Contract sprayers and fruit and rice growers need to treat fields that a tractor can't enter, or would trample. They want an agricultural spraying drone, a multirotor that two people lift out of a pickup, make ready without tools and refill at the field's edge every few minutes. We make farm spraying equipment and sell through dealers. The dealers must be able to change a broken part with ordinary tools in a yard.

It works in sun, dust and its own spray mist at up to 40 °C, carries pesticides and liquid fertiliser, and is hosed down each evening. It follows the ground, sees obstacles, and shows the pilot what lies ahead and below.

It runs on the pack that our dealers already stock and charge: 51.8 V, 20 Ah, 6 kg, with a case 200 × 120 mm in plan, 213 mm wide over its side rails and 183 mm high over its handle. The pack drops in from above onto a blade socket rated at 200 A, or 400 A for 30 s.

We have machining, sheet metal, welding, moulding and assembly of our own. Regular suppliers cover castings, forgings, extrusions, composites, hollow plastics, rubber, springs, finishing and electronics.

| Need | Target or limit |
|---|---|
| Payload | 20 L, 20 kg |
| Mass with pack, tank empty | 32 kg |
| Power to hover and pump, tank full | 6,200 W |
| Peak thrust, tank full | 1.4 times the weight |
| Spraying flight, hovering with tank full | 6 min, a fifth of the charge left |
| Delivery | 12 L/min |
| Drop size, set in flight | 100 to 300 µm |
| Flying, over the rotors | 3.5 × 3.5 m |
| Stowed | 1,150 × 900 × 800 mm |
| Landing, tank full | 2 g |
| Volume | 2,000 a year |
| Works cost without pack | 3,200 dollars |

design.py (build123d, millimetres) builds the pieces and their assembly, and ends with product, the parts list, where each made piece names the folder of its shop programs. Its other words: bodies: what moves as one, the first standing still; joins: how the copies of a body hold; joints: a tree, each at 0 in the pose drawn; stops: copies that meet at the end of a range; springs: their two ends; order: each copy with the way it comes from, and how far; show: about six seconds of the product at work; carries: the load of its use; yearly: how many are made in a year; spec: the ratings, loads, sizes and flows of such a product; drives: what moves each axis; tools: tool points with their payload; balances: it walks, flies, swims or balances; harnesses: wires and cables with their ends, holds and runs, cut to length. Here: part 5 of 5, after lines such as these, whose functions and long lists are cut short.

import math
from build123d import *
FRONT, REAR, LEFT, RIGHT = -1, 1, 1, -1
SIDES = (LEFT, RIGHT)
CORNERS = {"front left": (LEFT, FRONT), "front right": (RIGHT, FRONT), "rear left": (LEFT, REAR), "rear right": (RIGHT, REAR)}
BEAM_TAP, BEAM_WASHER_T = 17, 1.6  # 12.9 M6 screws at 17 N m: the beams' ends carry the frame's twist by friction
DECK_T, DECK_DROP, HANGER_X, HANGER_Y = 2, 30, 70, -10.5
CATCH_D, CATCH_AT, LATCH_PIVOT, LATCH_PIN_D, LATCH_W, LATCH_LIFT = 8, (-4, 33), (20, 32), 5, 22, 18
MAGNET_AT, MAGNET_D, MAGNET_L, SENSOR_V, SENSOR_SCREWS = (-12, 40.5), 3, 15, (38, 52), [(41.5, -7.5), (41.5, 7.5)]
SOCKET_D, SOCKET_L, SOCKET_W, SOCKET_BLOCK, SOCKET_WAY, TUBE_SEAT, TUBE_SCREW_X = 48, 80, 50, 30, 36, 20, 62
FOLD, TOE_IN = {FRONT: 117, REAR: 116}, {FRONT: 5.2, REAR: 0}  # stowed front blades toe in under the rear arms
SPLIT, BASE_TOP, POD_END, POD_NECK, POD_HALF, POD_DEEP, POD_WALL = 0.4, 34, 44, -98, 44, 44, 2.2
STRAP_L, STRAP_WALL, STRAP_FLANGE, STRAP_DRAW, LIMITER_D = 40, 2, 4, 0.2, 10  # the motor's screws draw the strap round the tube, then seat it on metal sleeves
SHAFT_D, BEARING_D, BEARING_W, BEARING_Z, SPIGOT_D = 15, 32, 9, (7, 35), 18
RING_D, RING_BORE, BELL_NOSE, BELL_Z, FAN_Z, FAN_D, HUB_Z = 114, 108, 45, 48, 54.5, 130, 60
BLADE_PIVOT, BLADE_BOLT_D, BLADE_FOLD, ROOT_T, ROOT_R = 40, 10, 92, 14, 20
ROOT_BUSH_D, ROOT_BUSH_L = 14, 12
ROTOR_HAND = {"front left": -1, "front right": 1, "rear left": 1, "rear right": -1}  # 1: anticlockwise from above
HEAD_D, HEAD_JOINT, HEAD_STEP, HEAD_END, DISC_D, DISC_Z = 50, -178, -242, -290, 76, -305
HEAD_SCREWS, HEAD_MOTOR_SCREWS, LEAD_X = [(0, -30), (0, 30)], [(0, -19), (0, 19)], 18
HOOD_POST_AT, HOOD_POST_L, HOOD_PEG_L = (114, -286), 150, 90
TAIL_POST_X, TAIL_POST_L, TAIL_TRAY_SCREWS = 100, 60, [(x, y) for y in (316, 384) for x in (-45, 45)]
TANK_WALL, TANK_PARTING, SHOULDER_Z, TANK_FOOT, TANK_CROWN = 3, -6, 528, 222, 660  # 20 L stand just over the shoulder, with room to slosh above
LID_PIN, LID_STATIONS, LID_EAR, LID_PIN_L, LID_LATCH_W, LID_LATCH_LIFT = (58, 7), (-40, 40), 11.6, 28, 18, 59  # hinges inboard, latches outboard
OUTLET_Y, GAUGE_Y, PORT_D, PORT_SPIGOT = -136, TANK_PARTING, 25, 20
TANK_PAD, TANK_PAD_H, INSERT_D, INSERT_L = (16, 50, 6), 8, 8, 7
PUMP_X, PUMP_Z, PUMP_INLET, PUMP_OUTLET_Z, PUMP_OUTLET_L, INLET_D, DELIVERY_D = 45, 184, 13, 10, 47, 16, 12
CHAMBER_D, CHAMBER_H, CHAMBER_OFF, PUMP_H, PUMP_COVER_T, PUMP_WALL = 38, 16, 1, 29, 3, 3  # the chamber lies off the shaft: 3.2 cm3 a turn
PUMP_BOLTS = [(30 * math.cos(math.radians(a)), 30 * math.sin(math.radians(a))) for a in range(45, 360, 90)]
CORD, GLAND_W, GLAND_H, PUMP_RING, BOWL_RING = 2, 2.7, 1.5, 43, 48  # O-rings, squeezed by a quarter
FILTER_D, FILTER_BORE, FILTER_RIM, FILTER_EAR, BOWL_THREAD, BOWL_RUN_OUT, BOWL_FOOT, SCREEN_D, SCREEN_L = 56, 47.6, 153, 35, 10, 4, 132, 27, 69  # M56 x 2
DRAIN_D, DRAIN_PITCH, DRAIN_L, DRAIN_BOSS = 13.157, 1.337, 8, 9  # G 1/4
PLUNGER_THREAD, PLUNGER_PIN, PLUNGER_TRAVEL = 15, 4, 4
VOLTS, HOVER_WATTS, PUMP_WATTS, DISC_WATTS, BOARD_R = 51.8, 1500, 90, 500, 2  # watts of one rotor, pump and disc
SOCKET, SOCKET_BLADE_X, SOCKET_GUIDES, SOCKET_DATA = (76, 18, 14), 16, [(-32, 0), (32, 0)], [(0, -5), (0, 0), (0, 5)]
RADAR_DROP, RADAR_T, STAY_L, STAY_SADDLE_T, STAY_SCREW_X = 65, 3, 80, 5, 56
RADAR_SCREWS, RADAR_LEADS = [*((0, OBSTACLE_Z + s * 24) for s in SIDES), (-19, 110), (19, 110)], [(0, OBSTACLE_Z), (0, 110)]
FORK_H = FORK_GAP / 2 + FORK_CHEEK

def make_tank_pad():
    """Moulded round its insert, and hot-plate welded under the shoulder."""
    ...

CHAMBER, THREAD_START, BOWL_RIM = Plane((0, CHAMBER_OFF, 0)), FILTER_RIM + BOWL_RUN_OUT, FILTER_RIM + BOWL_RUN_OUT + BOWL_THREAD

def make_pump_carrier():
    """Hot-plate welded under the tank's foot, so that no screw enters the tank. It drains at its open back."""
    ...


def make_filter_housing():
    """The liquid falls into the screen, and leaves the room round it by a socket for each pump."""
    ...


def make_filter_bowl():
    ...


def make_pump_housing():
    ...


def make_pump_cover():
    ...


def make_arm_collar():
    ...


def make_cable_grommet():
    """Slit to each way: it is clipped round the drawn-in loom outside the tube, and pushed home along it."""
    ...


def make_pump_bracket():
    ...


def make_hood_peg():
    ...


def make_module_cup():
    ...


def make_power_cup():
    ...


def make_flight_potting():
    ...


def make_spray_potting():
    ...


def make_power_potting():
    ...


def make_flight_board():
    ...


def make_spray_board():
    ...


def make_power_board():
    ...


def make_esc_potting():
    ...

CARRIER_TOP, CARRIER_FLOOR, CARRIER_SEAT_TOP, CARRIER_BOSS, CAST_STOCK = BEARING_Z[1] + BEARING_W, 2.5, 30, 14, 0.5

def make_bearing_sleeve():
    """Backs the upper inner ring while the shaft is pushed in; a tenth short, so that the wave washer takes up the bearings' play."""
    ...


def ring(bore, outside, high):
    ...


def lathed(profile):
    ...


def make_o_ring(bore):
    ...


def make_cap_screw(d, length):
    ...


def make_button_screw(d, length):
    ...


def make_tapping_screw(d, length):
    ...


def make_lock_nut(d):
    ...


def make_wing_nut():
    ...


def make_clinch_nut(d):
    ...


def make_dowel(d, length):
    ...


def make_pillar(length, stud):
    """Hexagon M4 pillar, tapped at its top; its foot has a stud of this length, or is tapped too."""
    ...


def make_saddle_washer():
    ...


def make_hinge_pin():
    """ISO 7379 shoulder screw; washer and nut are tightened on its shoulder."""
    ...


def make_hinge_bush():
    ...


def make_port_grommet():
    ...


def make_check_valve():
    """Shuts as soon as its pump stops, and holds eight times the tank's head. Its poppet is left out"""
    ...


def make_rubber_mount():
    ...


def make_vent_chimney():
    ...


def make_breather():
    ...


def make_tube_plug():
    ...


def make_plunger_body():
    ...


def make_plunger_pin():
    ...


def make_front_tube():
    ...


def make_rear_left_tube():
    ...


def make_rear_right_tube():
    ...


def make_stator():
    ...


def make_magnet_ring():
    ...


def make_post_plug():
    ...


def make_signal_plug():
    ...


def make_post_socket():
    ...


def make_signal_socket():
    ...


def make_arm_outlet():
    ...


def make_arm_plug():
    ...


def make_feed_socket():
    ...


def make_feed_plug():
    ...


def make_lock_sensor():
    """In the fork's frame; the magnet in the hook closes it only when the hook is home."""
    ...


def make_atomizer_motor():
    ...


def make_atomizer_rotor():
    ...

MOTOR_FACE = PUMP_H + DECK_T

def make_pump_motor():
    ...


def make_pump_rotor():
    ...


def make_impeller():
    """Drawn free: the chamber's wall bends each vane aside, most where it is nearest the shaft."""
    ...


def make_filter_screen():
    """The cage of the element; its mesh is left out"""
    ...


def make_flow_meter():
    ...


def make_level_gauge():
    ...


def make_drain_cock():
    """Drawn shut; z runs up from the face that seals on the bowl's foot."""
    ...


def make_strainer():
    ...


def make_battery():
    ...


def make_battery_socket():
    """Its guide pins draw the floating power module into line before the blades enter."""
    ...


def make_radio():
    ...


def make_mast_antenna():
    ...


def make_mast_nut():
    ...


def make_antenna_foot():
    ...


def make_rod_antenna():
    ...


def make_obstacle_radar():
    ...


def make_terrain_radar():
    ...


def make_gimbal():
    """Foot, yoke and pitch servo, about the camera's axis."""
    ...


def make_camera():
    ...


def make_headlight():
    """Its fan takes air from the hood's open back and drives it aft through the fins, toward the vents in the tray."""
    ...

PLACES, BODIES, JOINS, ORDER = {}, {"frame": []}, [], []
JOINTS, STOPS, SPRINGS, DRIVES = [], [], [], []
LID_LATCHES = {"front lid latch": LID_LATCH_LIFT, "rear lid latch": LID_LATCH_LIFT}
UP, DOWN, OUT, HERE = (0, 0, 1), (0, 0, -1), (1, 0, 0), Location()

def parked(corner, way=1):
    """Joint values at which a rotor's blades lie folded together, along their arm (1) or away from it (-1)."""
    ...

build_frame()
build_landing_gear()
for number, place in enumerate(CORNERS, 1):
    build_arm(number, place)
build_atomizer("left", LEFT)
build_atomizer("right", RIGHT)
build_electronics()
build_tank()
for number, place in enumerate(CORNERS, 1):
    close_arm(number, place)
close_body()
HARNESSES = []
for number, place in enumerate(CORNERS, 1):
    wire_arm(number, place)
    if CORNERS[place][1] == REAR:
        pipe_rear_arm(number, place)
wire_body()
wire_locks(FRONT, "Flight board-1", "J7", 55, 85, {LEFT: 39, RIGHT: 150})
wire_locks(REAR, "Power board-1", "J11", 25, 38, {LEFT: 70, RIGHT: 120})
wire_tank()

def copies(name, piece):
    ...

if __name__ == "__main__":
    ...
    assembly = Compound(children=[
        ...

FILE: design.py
        *copies("Tank pad", make_tank_pad()),  # Tank pad
        *copies("Pump carrier", make_pump_carrier()),  # Pump carrier
        *copies("Pump housing", make_pump_housing()),  # Pump housing
        *copies("Pump cover", make_pump_cover()),  # Pump cover
        *copies("Pump bracket", make_pump_bracket()),  # Pump bracket
        *copies("Filter housing", make_filter_housing()),  # Filter housing
        *copies("Filter bowl", make_filter_bowl()),  # Filter bowl
        *copies("Arm collar", make_arm_collar()),  # Arm collar
        *copies("Module cup", make_module_cup()),  # Module cup
        *copies("Power cup", make_power_cup()),  # Power cup
        *copies("Flight board", make_flight_board()),  # Flight board
        *copies("Spray board", make_spray_board()),  # Spray board
        *copies("Power board", make_power_board()),  # Power board
        *copies("Hood peg", make_hood_peg()),  # Hood peg
        *copies("Bearing sleeve", make_bearing_sleeve()),  # Bearing sleeve
        *copies("Cable grommet", make_cable_grommet()),  # Cable grommet
        *copies("Hinge pin", make_hinge_pin()),  # Hinge pin
        *copies("Hinge bush", make_hinge_bush()),  # Hinge bush
        *copies("Front tube", make_front_tube()),  # Front tube
        *copies("Rear left tube", make_rear_left_tube()),  # Rear left tube
        *copies("Rear right tube", make_rear_right_tube()),  # Rear right tube
        *copies("Stator", make_stator()),  # Stator
        *copies("Magnet ring", make_magnet_ring()),  # Magnet ring
        *copies("Wave washer", ring(15.2, 20.2, BELL_NOSE - CARRIER_TOP)),  # Wave washer
        *copies("Shaft retainer", ring(6.4, 18, 1.6)),  # Shaft retainer
        *copies("Blade washer", ring(10.2, 32, 1)),  # Blade washer
        *copies("Blade bush", ring(BLADE_BOLT_D, ROOT_BUSH_D + 0.08, ROOT_BUSH_L)),  # Blade bush
        *copies("Compression limiter", ring(6.4, LIMITER_D, BASE_TOP)),  # Compression limiter
        *copies("Atomizer motor", make_atomizer_motor()),  # Atomizer motor
        *copies("Atomizer rotor", make_atomizer_rotor()),  # Atomizer rotor
        *copies("Shaft seal", lathed([(3.9, 0.6), (5, 0), (10.9, 0), (11.12, 0.6), (11.12, 6.4), (10.9, 7), (9.5, 7), (9.5, 1.8), (5.6, 1.8), (5.6, 5), (3.9, 5)])),  # Shaft seal
        *copies("Check valve", make_check_valve()),  # Check valve
        *copies("Pump motor", make_pump_motor()),  # Pump motor
        *copies("Pump rotor", make_pump_rotor()),  # Pump rotor
        *copies("Impeller", make_impeller()),  # Impeller
        *copies("Filter screen", make_filter_screen()),  # Filter screen
        *copies("Pump O-ring", make_o_ring(PUMP_RING)),  # Pump O-ring
        *copies("Inlet O-ring", make_o_ring(INLET_D)),  # Inlet O-ring
        *copies("Bowl O-ring", make_o_ring(BOWL_RING)),  # Bowl O-ring
        *copies("Flow meter", make_flow_meter()),  # Flow meter
        *copies("Level gauge", make_level_gauge()),  # Level gauge
        *copies("Drain cock", make_drain_cock()),  # Drain cock
        *copies("Strainer", make_strainer()),  # Strainer
        *copies("Breather", make_breather()),  # Breather
        *copies("Tank insert", ring(5, INSERT_D, INSERT_L)),  # Tank insert
        *copies("Port grommet", make_port_grommet()),  # Port grommet
        *copies("Battery", make_battery()),  # Battery
        *copies("Battery socket", make_battery_socket()),  # Battery socket
        *copies("Rubber mount", make_rubber_mount()),  # Rubber mount
        *copies("Vent chimney", make_vent_chimney()),  # Vent chimney
        *copies("ESC potting", make_esc_potting()),  # ESC potting
        *copies("Flight potting", make_flight_potting()),  # Flight potting
        *copies("Spray potting", make_spray_potting()),  # Spray potting
        *copies("Power potting", make_power_potting()),  # Power potting
        *copies("Radio module", make_radio()),  # Radio module
        *copies("Mast antenna", make_mast_antenna()),  # Mast antenna
        *copies("Mast nut", make_mast_nut()),  # Mast nut
        *copies("Rod antenna", make_rod_antenna()),  # Rod antenna
        *copies("Obstacle radar", make_obstacle_radar()),  # Obstacle radar
        *copies("Terrain radar", make_terrain_radar()),  # Terrain radar
        *copies("Gimbal", make_gimbal()),  # Gimbal
        *copies("Camera", make_camera()),  # Camera
        *copies("Headlight", make_headlight()),  # Headlight
        *copies("Post plug", make_post_plug()),  # Post plug
        *copies("Post socket", make_post_socket()),  # Post socket
        *copies("Signal plug", make_signal_plug()),  # Signal plug
        *copies("Signal socket", make_signal_socket()),  # Signal socket
        *copies("Arm plug", make_arm_plug()),  # Arm plug
        *copies("Arm outlet", make_arm_outlet()),  # Arm outlet
        *copies("Feed plug", make_feed_plug()),  # Feed plug
        *copies("Feed socket", make_feed_socket()),  # Feed socket
        *copies("Lock sensor", make_lock_sensor()),  # Lock sensor
        *copies("Latch magnet", make_dowel(MAGNET_D, MAGNET_L)),  # Latch magnet
        *copies("Antenna foot", make_antenna_foot()),  # Antenna foot
        *copies("Tube plug", make_tube_plug()),  # Tube plug
        *copies("Catch pin", make_dowel(CATCH_D, 65)),  # Catch pin
        *copies("Latch pin", make_dowel(LATCH_PIN_D, SOCKET_W)),  # Latch pin
        *copies("Lid pin", make_dowel(3, LID_PIN_L)),  # Lid pin
        *copies("Plunger body", make_plunger_body()),  # Plunger body
        *copies("Plunger pin", make_plunger_pin()),  # Plunger pin
        *copies("Deck hanger", make_pillar(DECK_DROP, 8)),  # Deck hanger
        *copies("Radar pillar", make_pillar(RADAR_DROP, 8)),  # Radar pillar
        *copies("Radar stay", make_pillar(STAY_L, 0)),  # Radar stay
        *copies("Saddle washer", make_saddle_washer()),  # Saddle washer
        *copies("Tail pillar", make_pillar(TAIL_POST_L, 8)),  # Tail pillar
        *copies("Hood pillar", make_pillar(HOOD_POST_L, 0)),  # Hood pillar
        *copies("Bearing inner ring", ring(SHAFT_D, 20.4, BEARING_W)),  # Bearing inner ring
        *copies("Bearing outer ring", ring(21, BEARING_D, BEARING_W)),  # Bearing outer ring
        *copies("Button screw M3x6", make_button_screw(3, 6)),  # Button screw M3x6
        *copies("Button screw M4x6", make_button_screw(4, 6)),  # Button screw M4x6
        *copies("Button screw M4x8", make_button_screw(4, 8)),  # Button screw M4x8
        *copies("Button screw M4x10", make_button_screw(4, 10)),  # Button screw M4x10
        *copies("Button screw M6x12", make_button_screw(6, 12)),  # Button screw M6x12
        *copies("Clinch nut M3", make_clinch_nut(3)),  # Clinch nut M3
        *copies("Clinch nut M4", make_clinch_nut(4)),  # Clinch nut M4
        *copies("Lock nut M4", make_lock_nut(4)),  # Lock nut M4
        *copies("Lock nut M8", make_lock_nut(8)),  # Lock nut M8
        *copies("Screw M3x8", make_cap_screw(3, 8)),  # Screw M3x8
        *copies("Screw M3x16", make_cap_screw(3, 16)),  # Screw M3x16
        *copies("Screw M4x10", make_cap_screw(4, 10)),  # Screw M4x10
        *copies("Screw M4x12", make_cap_screw(4, 12)),  # Screw M4x12
        *copies("Screw M4x35", make_cap_screw(4, 35)),  # Screw M4x35
        *copies("Screw M4x40", make_cap_screw(4, 40)),  # Screw M4x40
        *copies("Screw M5x10", make_cap_screw(5, 10)),  # Screw M5x10
        *copies("Screw M5x12", make_cap_screw(5, 12)),  # Screw M5x12
        *copies("Screw M5x30", make_cap_screw(5, 30)),  # Screw M5x30
        *copies("Screw M5x35", make_cap_screw(5, 35)),  # Screw M5x35
        *copies("Screw M5x40", make_cap_screw(5, 40)),  # Screw M5x40
        *copies("Screw M5x45", make_cap_screw(5, 45)),  # Screw M5x45
        *copies("Screw M6x30", make_cap_screw(6, 30)),  # Screw M6x30
        *copies("Screw M6x50", make_cap_screw(6, 50)),  # Screw M6x50
        *copies("Tapping screw 2.9x9.5", make_tapping_screw(2.9, 9.5)),  # Tapping screw 2.9x9.5
        *copies("Tapping screw 2.9x19", make_tapping_screw(2.9, 19)),  # Tapping screw 2.9x19
        *copies("Tapping screw 3.5x13", make_tapping_screw(3.5, 13)),  # Tapping screw 3.5x13
        *copies("Tapping screw 4.2x13", make_tapping_screw(4.2, 13)),  # Tapping screw 4.2x13
        *copies("Tapping screw 4.2x16", make_tapping_screw(4.2, 16)),  # Tapping screw 4.2x16
        *copies("Washer M6", ring(6.4, 12, BEAM_WASHER_T)),  # Washer M6
        *copies("Washer M8", ring(8.4, 16, 1.6)),  # Washer M8
        *copies("Wing nut", make_wing_nut()),  # Wing nut
    ])

BLACK, DARK_PAINT, BLACK_ANODISED, CARBON, PALE = "#1e1f21 plastic", "#26282b paint", "#1c1d1f anodised", "#2b2c30 plastic", "#dfe2e8 plastic"
MOTOR = "outrunner motor kit 100 x 33, 36 slots, 42 poles, 48 KV, 52 V 4000 W"
ATOMIZER = f"brushless spindle motor with CAN driver and sealed socket, 52 V {DISC_WATTS} W, 15000 rpm"
PUMP_MOTOR = f"sealed brushless flange motor with driver, 8 mm D shaft, 52 V {PUMP_WATTS} W, 4000 rpm"
POTTING = "clear soft two-part polyurethane potting compound"
AERIAL = "2.4 GHz rod antenna with saddle foot and friction torque hinge"
PLUNGER = "index plunger M8x1, pin 4, travel 4, with rest position"
CAMERA = "camera with one-axis servo gimbal, 12 V 3 W"


def made(name, material, finish, **more):
    return {name: {"folder": name.lower().replace(" ", "_"), "material": material, "finish": finish, **more}}


def standard(name, size, material="stainless steel", finish="stainless steel"):
    return {name: {"bought": size, "material": material, "finish": finish}}


def thread(d, pitch, start, run, male=False):
    return {"male": male, "d": d, "pitch": pitch, "from": list(start), "to": list(Vector(start) + Vector(run))}


def unit(name, sold_as, material, finish, grams, *threads):
    return {name: {"bought": sold_as, "material": material, "finish": finish, "grams": grams, **({"threads": list(threads)} if threads else {})}}


def pillar(name, length, stud):
    foot = thread(4, 0.7, (0, 0, 0), (0, 0, -stud or 12), bool(stud))
    return unit(name, f"aluminium hexagon pillar M4 x {length}", "aluminium", BLACK_ANODISED, round(0.145 * length, 1), thread(4, 0.7, (0, 0, length), (0, 0, -12)), foot)


product = {
    "name": "Folding four-rotor crop sprayer, 20 L",
    "yearly": 2000,
    "pieces": {
        **made("Side truss", "aluminium 6061-T6", BLACK_ANODISED),
        **made("Front beam", "aluminium 6061-T6", BLACK_ANODISED),
        **made("Rear beam", "aluminium 6061-T6", BLACK_ANODISED),
        **made("Hinge fork", "aluminium 7075-T6", BLACK_ANODISED),
        **made("Arm socket", "aluminium 6061-T6", BLACK_ANODISED),
        **made("Latch lever", "aluminium 6061-T6", BLACK_ANODISED),
        **made("Latch spring", "stainless steel 304", "stainless steel"),
        **made("Front deck", "aluminium 5052-H32", BLACK_ANODISED),
        **made("Rear deck", "aluminium 5052-H32", BLACK_ANODISED),
        **made("Radar bracket", "aluminium 5052-H32", BLACK_ANODISED),
        **made("Radome", "ASA", BLACK),
        **made("Stalk bracket", "aluminium 5052-H32", BLACK_ANODISED),
        **made("Tank rail", "aluminium 6063-T6", BLACK_ANODISED),
        **made("Battery guide", "aluminium 6063-T6", BLACK_ANODISED),
        **made("Guide stay", "aluminium 6061-T6", BLACK_ANODISED),
        **made("Leg clamp", "aluminium 6063-T6", BLACK_ANODISED),
        **made("Front arm clip", "PA6-GF30", BLACK),
        **made("Rear arm clip", "PA6-GF30", BLACK),
        **made("Hook liner", "rubber EPDM", "black rubber"),
        **made("Clip liner", "rubber EPDM", "black rubber"),
        **made("Skid", "aluminium 6061-T6", BLACK_ANODISED),
        **made("Front brace", "aluminium 6061-T6", BLACK_ANODISED),
        **made("Rear brace", "aluminium 6061-T6", BLACK_ANODISED),
        **made("Tee half", "PA6-GF30", BLACK),
        **made("Tee mate", "PA6-GF30", BLACK),
        **made("Foot pad", "rubber EPDM", "black rubber"),
        **made("Motor base", "PA6-GF30", BLACK),
        **made("Motor strap", "aluminium 6061-T6", BLACK_ANODISED),
        **made("Base shell", "PA6-GF30", BLACK),
        **made("End cap", "PA6-GF30", BLACK),
        **made("Lead cover", "PA6-GF30", BLACK),
        **made("ESC tray", "PA6-GF30 V0", BLACK),
        **made("ESC saddle", "PA6-GF30", BLACK),
        **made("ESC case", "aluminium A380", DARK_PAINT),
        **made("ESC lens", "PC", "clear"),
        **made("Thermal pad", "silicone", "grey rubber"),  # ceramic-filled gap pad, 3 W/mK
        **made("ESC board", "FR4", "green plastic"),
        **made("Stator carrier", "aluminium A380", DARK_PAINT),
        **made("Motor bell", "aluminium A380", DARK_PAINT),
        **made("Fan cover", "aluminium 5052-H32", BLACK_ANODISED),
        **made("Motor shaft", "stainless steel 420", "stainless steel"),
        **made("Rotor hub", "aluminium 6061-T6", BLACK_ANODISED),
        **made("Hub plate", "aluminium 6061-T6", BLACK_ANODISED),
        **made("Blade bolt", "bolt steel 23MnB4", "zinc steel"),
        **made("Blade CCW", "PA6-GF30", BLACK),
        **made("Blade CW", "PA6-GF30", BLACK),
        **made("Spar CCW", "PA6-GF30", BLACK),
        **made("Spar CW", "PA6-GF30", BLACK),
        **made("Stalk root", "rubber EPDM", "black rubber"),
        **made("Stalk", "aluminium 6061-T6", BLACK_ANODISED),
        **made("Head cap", "PA6-GF30", BLACK),
        **made("Head shell", "aluminium A380", DARK_PAINT),
        **made("Spray disc", "acetal (POM)", "#c4c8cc plastic"),
        **made("Feed pipe", "stainless steel 316", DARK_PAINT),
        **made("Nose hood", "ASA", "#a4a7a8 plastic"),
        **made("Nose tray", "ASA", "#4b4f50 plastic"),
        **made("Window", "PC", "clear"),
        **made("Camera bezel", "ASA", "#a4a7a8 plastic"),
        **made("Tail cover", "ASA", "#a4a7a8 plastic"),
        **made("Tail tray", "ASA", "#4b4f50 plastic"),
        **made("Tank", "HDPE", PALE),
        **made("Filler collar", "HDPE", BLACK),
        **made("Tank lid", "PP", BLACK),
        **made("Lid gasket", "foam", "black rubber"),  # closed-cell EPDM
        **made("Lid latch", "acetal (POM)", BLACK),
        **made("Tank pad", "HDPE", PALE),
        **made("Pump carrier", "HDPE", BLACK),
        **made("Pump housing", "PP-GF30", BLACK),
        **made("Pump cover", "PP-GF30", BLACK),
        **made("Pump bracket", "aluminium 5052-H32", BLACK_ANODISED),
        **made("Filter housing", "PP-GF30", BLACK, threads=[thread(FILTER_D, 2, (0, 0, THREAD_START), (0, 0, BOWL_THREAD), True)]),
        **made("Filter bowl", "PP-GF30", BLACK, threads=[thread(FILTER_D, 2, (0, 0, THREAD_START), (0, 0, BOWL_THREAD)),
                                                         thread(DRAIN_D, DRAIN_PITCH, (0, 0, BOWL_FOOT - DRAIN_BOSS), (0, 0, DRAIN_BOSS + PUMP_WALL))]),
        **made("Arm collar", "PA6-GF30", BLACK),
        **made("Module cup", "PA6-GF30 V0", BLACK),

        **made("Power cup", "PA6-GF30 V0", BLACK),
        **made("Flight board", "FR4", "green plastic"),
        **made("Spray board", "FR4", "green plastic"),
        **made("Power board", "FR4", "green plastic"),
        **made("Hood peg", "aluminium 6061-T6", "aluminium"),
        **made("Bearing sleeve", "aluminium 6061-T6", "aluminium"),
        **made("Cable grommet", "rubber EPDM", "black rubber"),
        **unit("Hinge pin", "shoulder screw 10 x 65, M8, ISO 7379, 12.9, zinc flake", "alloy steel 12.9", "zinc steel", 54, thread(8, 1.25, (0, 0, -2.8 - 2 * FORK_H), (0, 0, -10.2), True)),
        **unit("Hinge bush", "flanged plain bush 10 x 12 x 15, flange 18, plastic", "filled pa6 with solid lubricant", "dark grey plastic", 0.96),
        **unit("Front tube", "woven carbon tube 40 x 36 x 706", "carbon fibre", CARBON, 260),
        **unit("Rear left tube", "woven carbon tube 40 x 36 x 706, drilled left-handed, with aerial hole", "carbon fibre", CARBON, 260),
        **unit("Rear right tube", "woven carbon tube 40 x 36 x 706, drilled right-handed, with aerial hole", "carbon fibre", CARBON, 260),
        **unit("Stator", MOTOR, "electrical steel and copper", "copper", 760),
        **unit("Magnet ring", MOTOR, "steel and NdFeB", DARK_PAINT, 500),
        **unit("Wave washer", "wave spring washer 15 x 20 x 0.25, 35 N", "stainless spring steel", "stainless steel", 0.3),  # drawn as the room it fills
        **unit("Shaft retainer", "large washer ISO 7093 M6, 6.4 x 18 x 1.6", "stainless steel", "stainless steel", 2.8),
        **unit("Blade washer", "PTFE friction washer 10.2 x 32 x 1", "PTFE", "white plastic", 1.6),
        **unit("Blade bush", "sintered bronze bush 10 x 14 x 12", "bronze", "bronze", 6),
        **unit("Compression limiter", "knurled aluminium compression limiter for M6, 6.4 x 10 x 34", "aluminium 2024", "aluminium", 4.3),
        **unit("Atomizer motor", ATOMIZER, "aluminium", "aluminium", 130, *(thread(3, 0.5, (x, y, HEAD_STEP + 2.4), (0, 0, 7)) for x, y in HEAD_MOTOR_SCREWS)),
        **unit("Atomizer rotor", ATOMIZER, "stainless steel", "stainless steel", 85, thread(4, 0.7, (0, 0, DISC_Z + 3), (0, 0, 10))),
        **unit("Shaft seal", "rotary shaft seal 8 x 22 x 7, FKM", "rubber FKM", "black rubber", 4),
        **unit("Check valve", "push-in anti-drip check valve for 8 mm tube, FKM, opens at 0.3 bar", "acetal (POM)", BLACK, 9),
        **unit("Pump motor", PUMP_MOTOR, "aluminium", DARK_PAINT, 270, *(thread(4, 0.7, (x, y, MOTOR_FACE), (0, 0, 8)) for x, y in PUMP_BOLTS)),
        **unit("Pump rotor", PUMP_MOTOR, "stainless steel", "stainless steel", 110),
        **unit("Impeller", "flexible impeller 40 x 16, six vanes, FKM on a push-on nylon hub for an 8 mm D shaft", "rubber FKM", "black rubber", 9),
        **unit("Filter screen", f"line filter element {SCREEN_D} x {SCREEN_L}, 50 mesh", "PP", "blue plastic", 6),
        **unit("Pump O-ring", f"O-ring {PUMP_RING} x {CORD}, FKM", "rubber FKM", "black rubber", 0.8),
        **unit("Inlet O-ring", f"O-ring {INLET_D} x {CORD}, FKM", "rubber FKM", "black rubber", 0.3),
        **unit("Bowl O-ring", f"O-ring {BOWL_RING} x {CORD}, FKM", "rubber FKM", "black rubber", 0.9),
        **unit("Flow meter", "two-channel electromagnetic flow meter 5 V, 0.3 to 10 L/min", "PP", BLACK, 140),
        **unit("Level gauge", "level gauge 5 V with pressure cell and low-level float", "PP", "white plastic", 28),
        **unit("Drain cock", "quarter-turn drain cock G 1/4 with hose tail and FKM seal", "PP", BLACK, 14, thread(DRAIN_D, DRAIN_PITCH, (0, 0, 0), (0, 0, DRAIN_L), True)),
        **unit("Strainer", "flanged filler strainer basket, 40 mesh", "PP", "white plastic", 28),
        **unit("Breather", "snap-in tank breather vent 8 mm", "PP", BLACK, 1),
        **unit("Tank insert", "mould-in insert M5 x 7, knurled", "stainless steel", "stainless steel", 1.7, thread(5, 0.8, (0, 0, 0), (0, 0, INSERT_L))),  # drawn without knurl and groove
        **unit("Port grommet", "tank grommet 25 x 19, 3 mm wall, FKM", "rubber FKM", "black rubber", 4),
        **unit("Battery", "hard-cased lithium battery pack 14S 51.8 V 20 Ah with blade plug and CAN contacts, protection board, thermistor, fuse and anti-spark switch", "PC-ABS", "#c9ccd0 plastic", 6000),
        **unit("Battery socket", "blade battery socket 60 V 200 A, 400 A for 30 s, with guide pins and data contacts", "PA6-GF30 V0", BLACK, 60,
               *(thread(3, 0.5, (x, y, 0), (0, 0, 6)) for x, y in SOCKET_GUIDES)),
        **unit("Rubber mount", "damping grommet with steel sleeve for M3, 12 long", "rubber EPDM", "black rubber", 1.2),
        **unit("Vent chimney", "barometer vent cap with ePTFE membrane, IP67", "PA6", BLACK, 0.3),
        **unit("ESC potting", "clear two-part silicone potting compound", "silicone", "clear", 36),
        **unit("Flight potting", POTTING, "polyurethane rubber", "clear", 59),
        **unit("Spray potting", POTTING, "polyurethane rubber", "clear", 60),
        **unit("Power potting", POTTING, "polyurethane rubber", "clear", 117),
        **unit("Radio module", "radio and dual-antenna RTK module 12 V 6 W", "aluminium", DARK_PAINT, 90),
        **unit("Mast antenna", "helical GNSS antenna, M12x1 stud", "ASA", "#3c4250 plastic", 22, thread(12, 1, (0, 0, 0), (0, 0, -10), True)),
        **unit("Mast nut", "panel nut M12x1", "stainless steel", "stainless steel", 2, thread(12, 1, (0, 0, 0), (0, 0, 3))),
        **unit("Rod antenna", AERIAL, "ASA", BLACK, 12),
        **unit("Obstacle radar", "sealed obstacle radar module 12 V 6 W", "PBT", BLACK, 240, *(thread(4, 0.7, (x, 0, z), (0, -10, 0)) for x, z in RADAR_SCREWS[:2])),
        **unit("Terrain radar", "sealed terrain radar module 12 V 3 W", "PBT", BLACK, 60, *(thread(4, 0.7, (x, 0, z), (0, -10, 0)) for x, z in RADAR_SCREWS[2:])),
        **unit("Gimbal", CAMERA, "PA6-GF30", BLACK, 28),
        **unit("Camera", CAMERA, "PA6-GF30", BLACK, 22),
        **unit("Headlight", "LED headlight 52 V 40 W with finned sink, IP67 fan and thermal cut-back", "aluminium", DARK_PAINT, 110),
        **unit("Post plug", "sealed angled 5 mm pin plug, 120 A, crimped and overmoulded on its lead", "TPE and brass", BLACK, 5),
        **unit("Post socket", "crown-spring board socket 5 mm with sealing collar, 120 A", "brass", "brass", 2),
        **unit("Signal plug", "sealed angled 4-pole plug, overmoulded on its lead", "TPE and brass", BLACK, 2.5),
        **unit("Signal socket", "sealed 4-pole board socket", "PA6-GF30 V0", BLACK, 0.4),
        **unit("Arm plug", "sealed angled latching plug, 2 poles 90 A and 8 poles 15 A, overmoulded on its loom", "TPE and brass", BLACK, 32),
        **unit("Arm outlet", "sealed board socket, 2 poles 90 A and 8 poles 15 A", "PA6-GF30 V0", BLACK, 14),
        **unit("Feed plug", "sealed push-lock plug, 2 poles 15 A and 2 data poles, overmoulded on its lead", "TPE and brass", BLACK, 4),
        **unit("Feed socket", "sealed board socket, 2 poles 15 A and 2 data poles", "PA6-GF30 V0", BLACK, 3),
        **unit("Lock sensor", "potted reed switch with mounting flange and leads", "PA6-GF30", BLACK, 2.5),
        **unit("Latch magnet", "NdFeB rod magnet 3 x 15, nickel-plated", "NdFeB", "nickel", 0.8),
        **unit("Antenna foot", AERIAL, "ASA", BLACK, 6),
        **unit("Tube plug", "ribbed end plug for 22 x 1.5 tube", "LDPE", BLACK, 1.6),  # drawn without its ribs
        **unit("Catch pin", "hardened dowel pin 8 m6 x 65, stainless C1, ISO 8734", "hardened stainless steel 420", "stainless steel", 25),
        **unit("Latch pin", "hardened dowel pin 5 m6 x 50, stainless C1, ISO 8734", "hardened stainless steel 420", "stainless steel", 7.6),
        **unit("Lid pin", f"hinge pin 3 x {LID_PIN_L} with a knurled end", "stainless steel", "stainless steel", 1.6),
        **unit("Plunger body", PLUNGER, "zinc steel", "zinc steel", 6, thread(8, 1, (0, 0, -1), (0, 0, 1 - PLUNGER_THREAD), True)),
        **unit("Plunger pin", PLUNGER, "steel pin, blackened, with a pa6 knob", BLACK, 6),
        **pillar("Deck hanger", DECK_DROP, 8),
        **pillar("Radar pillar", RADAR_DROP, 8),
        **pillar("Radar stay", STAY_L, 0),
        **unit("Saddle washer", "nylon saddle washer M4 for 20 mm tube, 12 x 5", "PA6", BLACK, 0.6),
        **pillar("Tail pillar", TAIL_POST_L, 8),
        **pillar("Hood pillar", HOOD_POST_L, 0),
        **standard("Bearing inner ring", "BEARING 6002"),
        **standard("Bearing outer ring", "BEARING 6002"),  # 6002-2RS, drawn without balls and seals
        **standard("Button screw M3x6", "ISO7380 M3x6"),
        **standard("Button screw M4x6", "ISO7380 M4x6"),
        **standard("Button screw M4x8", "ISO7380 M4x8"),
        **standard("Button screw M4x10", "ISO7380 M4x10"),
        **standard("Button screw M6x12", "ISO7380 M6x12"),
        **standard("Clinch nut M3", "CLINCH M3"),
        **standard("Clinch nut M4", "CLINCH M4"),
        **standard("Lock nut M4", "ISO10511 M4"),
        **standard("Lock nut M8", "ISO7040 M8"),
        **standard("Screw M3x8", "ISO4762 M3x8"),
        **standard("Screw M3x16", "ISO4762 M3x16"),
        **standard("Screw M4x10", "ISO4762 M4x10"),
        **standard("Screw M4x12", "ISO4762 M4x12"),
        **standard("Screw M4x35", "ISO4762 M4x35"),
        **standard("Screw M4x40", "ISO4762 M4x40"),
        **standard("Screw M5x10", "ISO4762 M5x10"),
        **standard("Screw M5x12", "ISO4762 M5x12"),
        **standard("Screw M5x30", "ISO4762 M5x30", "alloy steel 12.9", "zinc steel"),  # zinc flake
        **standard("Screw M5x35", "ISO4762 M5x35"),
        **standard("Screw M5x40", "ISO4762 M5x40"),
        **standard("Screw M5x45", "ISO4762 M5x45"),
        **standard("Screw M6x30", "ISO4762 M6x30", "alloy steel 12.9", "zinc steel"),  # zinc flake
        **standard("Screw M6x50", "ISO4762 M6x50"),
        **standard("Tapping screw 2.9x9.5", "TAPPING 2.9x9.5"),
        **standard("Tapping screw 2.9x19", "TAPPING 2.9x19"),
        **standard("Tapping screw 3.5x13", "TAPPING 3.5x13"),
        **standard("Tapping screw 4.2x13", "TAPPING 4.2x13"),
        **standard("Tapping screw 4.2x16", "TAPPING 4.2x16"),
        **standard("Washer M6", "ISO7089 M6", "hardened steel 300 HV", "zinc steel"),  # zinc flake
        **standard("Washer M8", "ISO7089 M8"),
        **standard("Wing nut", "DIN315 M5"),
    },
    "bodies": BODIES,
    "joins": JOINS,
    "joints": JOINTS,
    "stops": STOPS,
    "springs": SPRINGS,
    "drives": DRIVES,
    "harnesses": HARNESSES,
    "order": ORDER,
    "tools": [{"on": "Tank-1", "at": [0, -10, 400], "payload_kg": 20}],
    "carries": [{"on": ["Tank-1"], "newtons": 200}],
    "balances": True,  # it flies
    "spec": {
        "grams": 32000,
        "volts": VOLTS, "watts": 6200,
        "loads": [{"in": "Tank-1", "bar": 0.05},  # vented: only the liquid's head
                  *({"on": f"Motor base-{k}", "newtons": 230, "way": UP} for k in (1, 3))],  # peak thrust
        "flows": [{"of": "water", "bar": 0.05, "in": [0, OUTLET_Y, TANK_FOOT + 4], "out": [s * (PUMP_X - 4), OUTLET_Y, PUMP_Z], "bore": 10} for s in SIDES],
    },
    "show": [
        {"move": {**{f"{c} rotor": 1080 * h for c, h in ROTOR_HAND.items()}, "left disc": 2160, "right disc": -2160, "left pump": -1440, "right pump": -1440, "camera pitch": 55}, "seconds": 2.5, "steady": True},
        {"move": {name: value + 1080 * h * name.endswith("rotor") for c, h in ROTOR_HAND.items() for name, value in parked(c).items()}, "seconds": 0.8},
        {"move": {**{f"{c} latch": LATCH_LIFT for c in CORNERS}, "rear left aerial": 90, "rear right aerial": 90, **LID_LATCHES}, "seconds": 0.3},
        {"move": {"front left fold": FOLD[FRONT], "front right fold": FOLD[FRONT], "lid": 110}, "seconds": 1.2},
        {"move": {"rear left fold": FOLD[REAR], "rear right fold": FOLD[REAR]}, "seconds": 1.2},
    ],
}
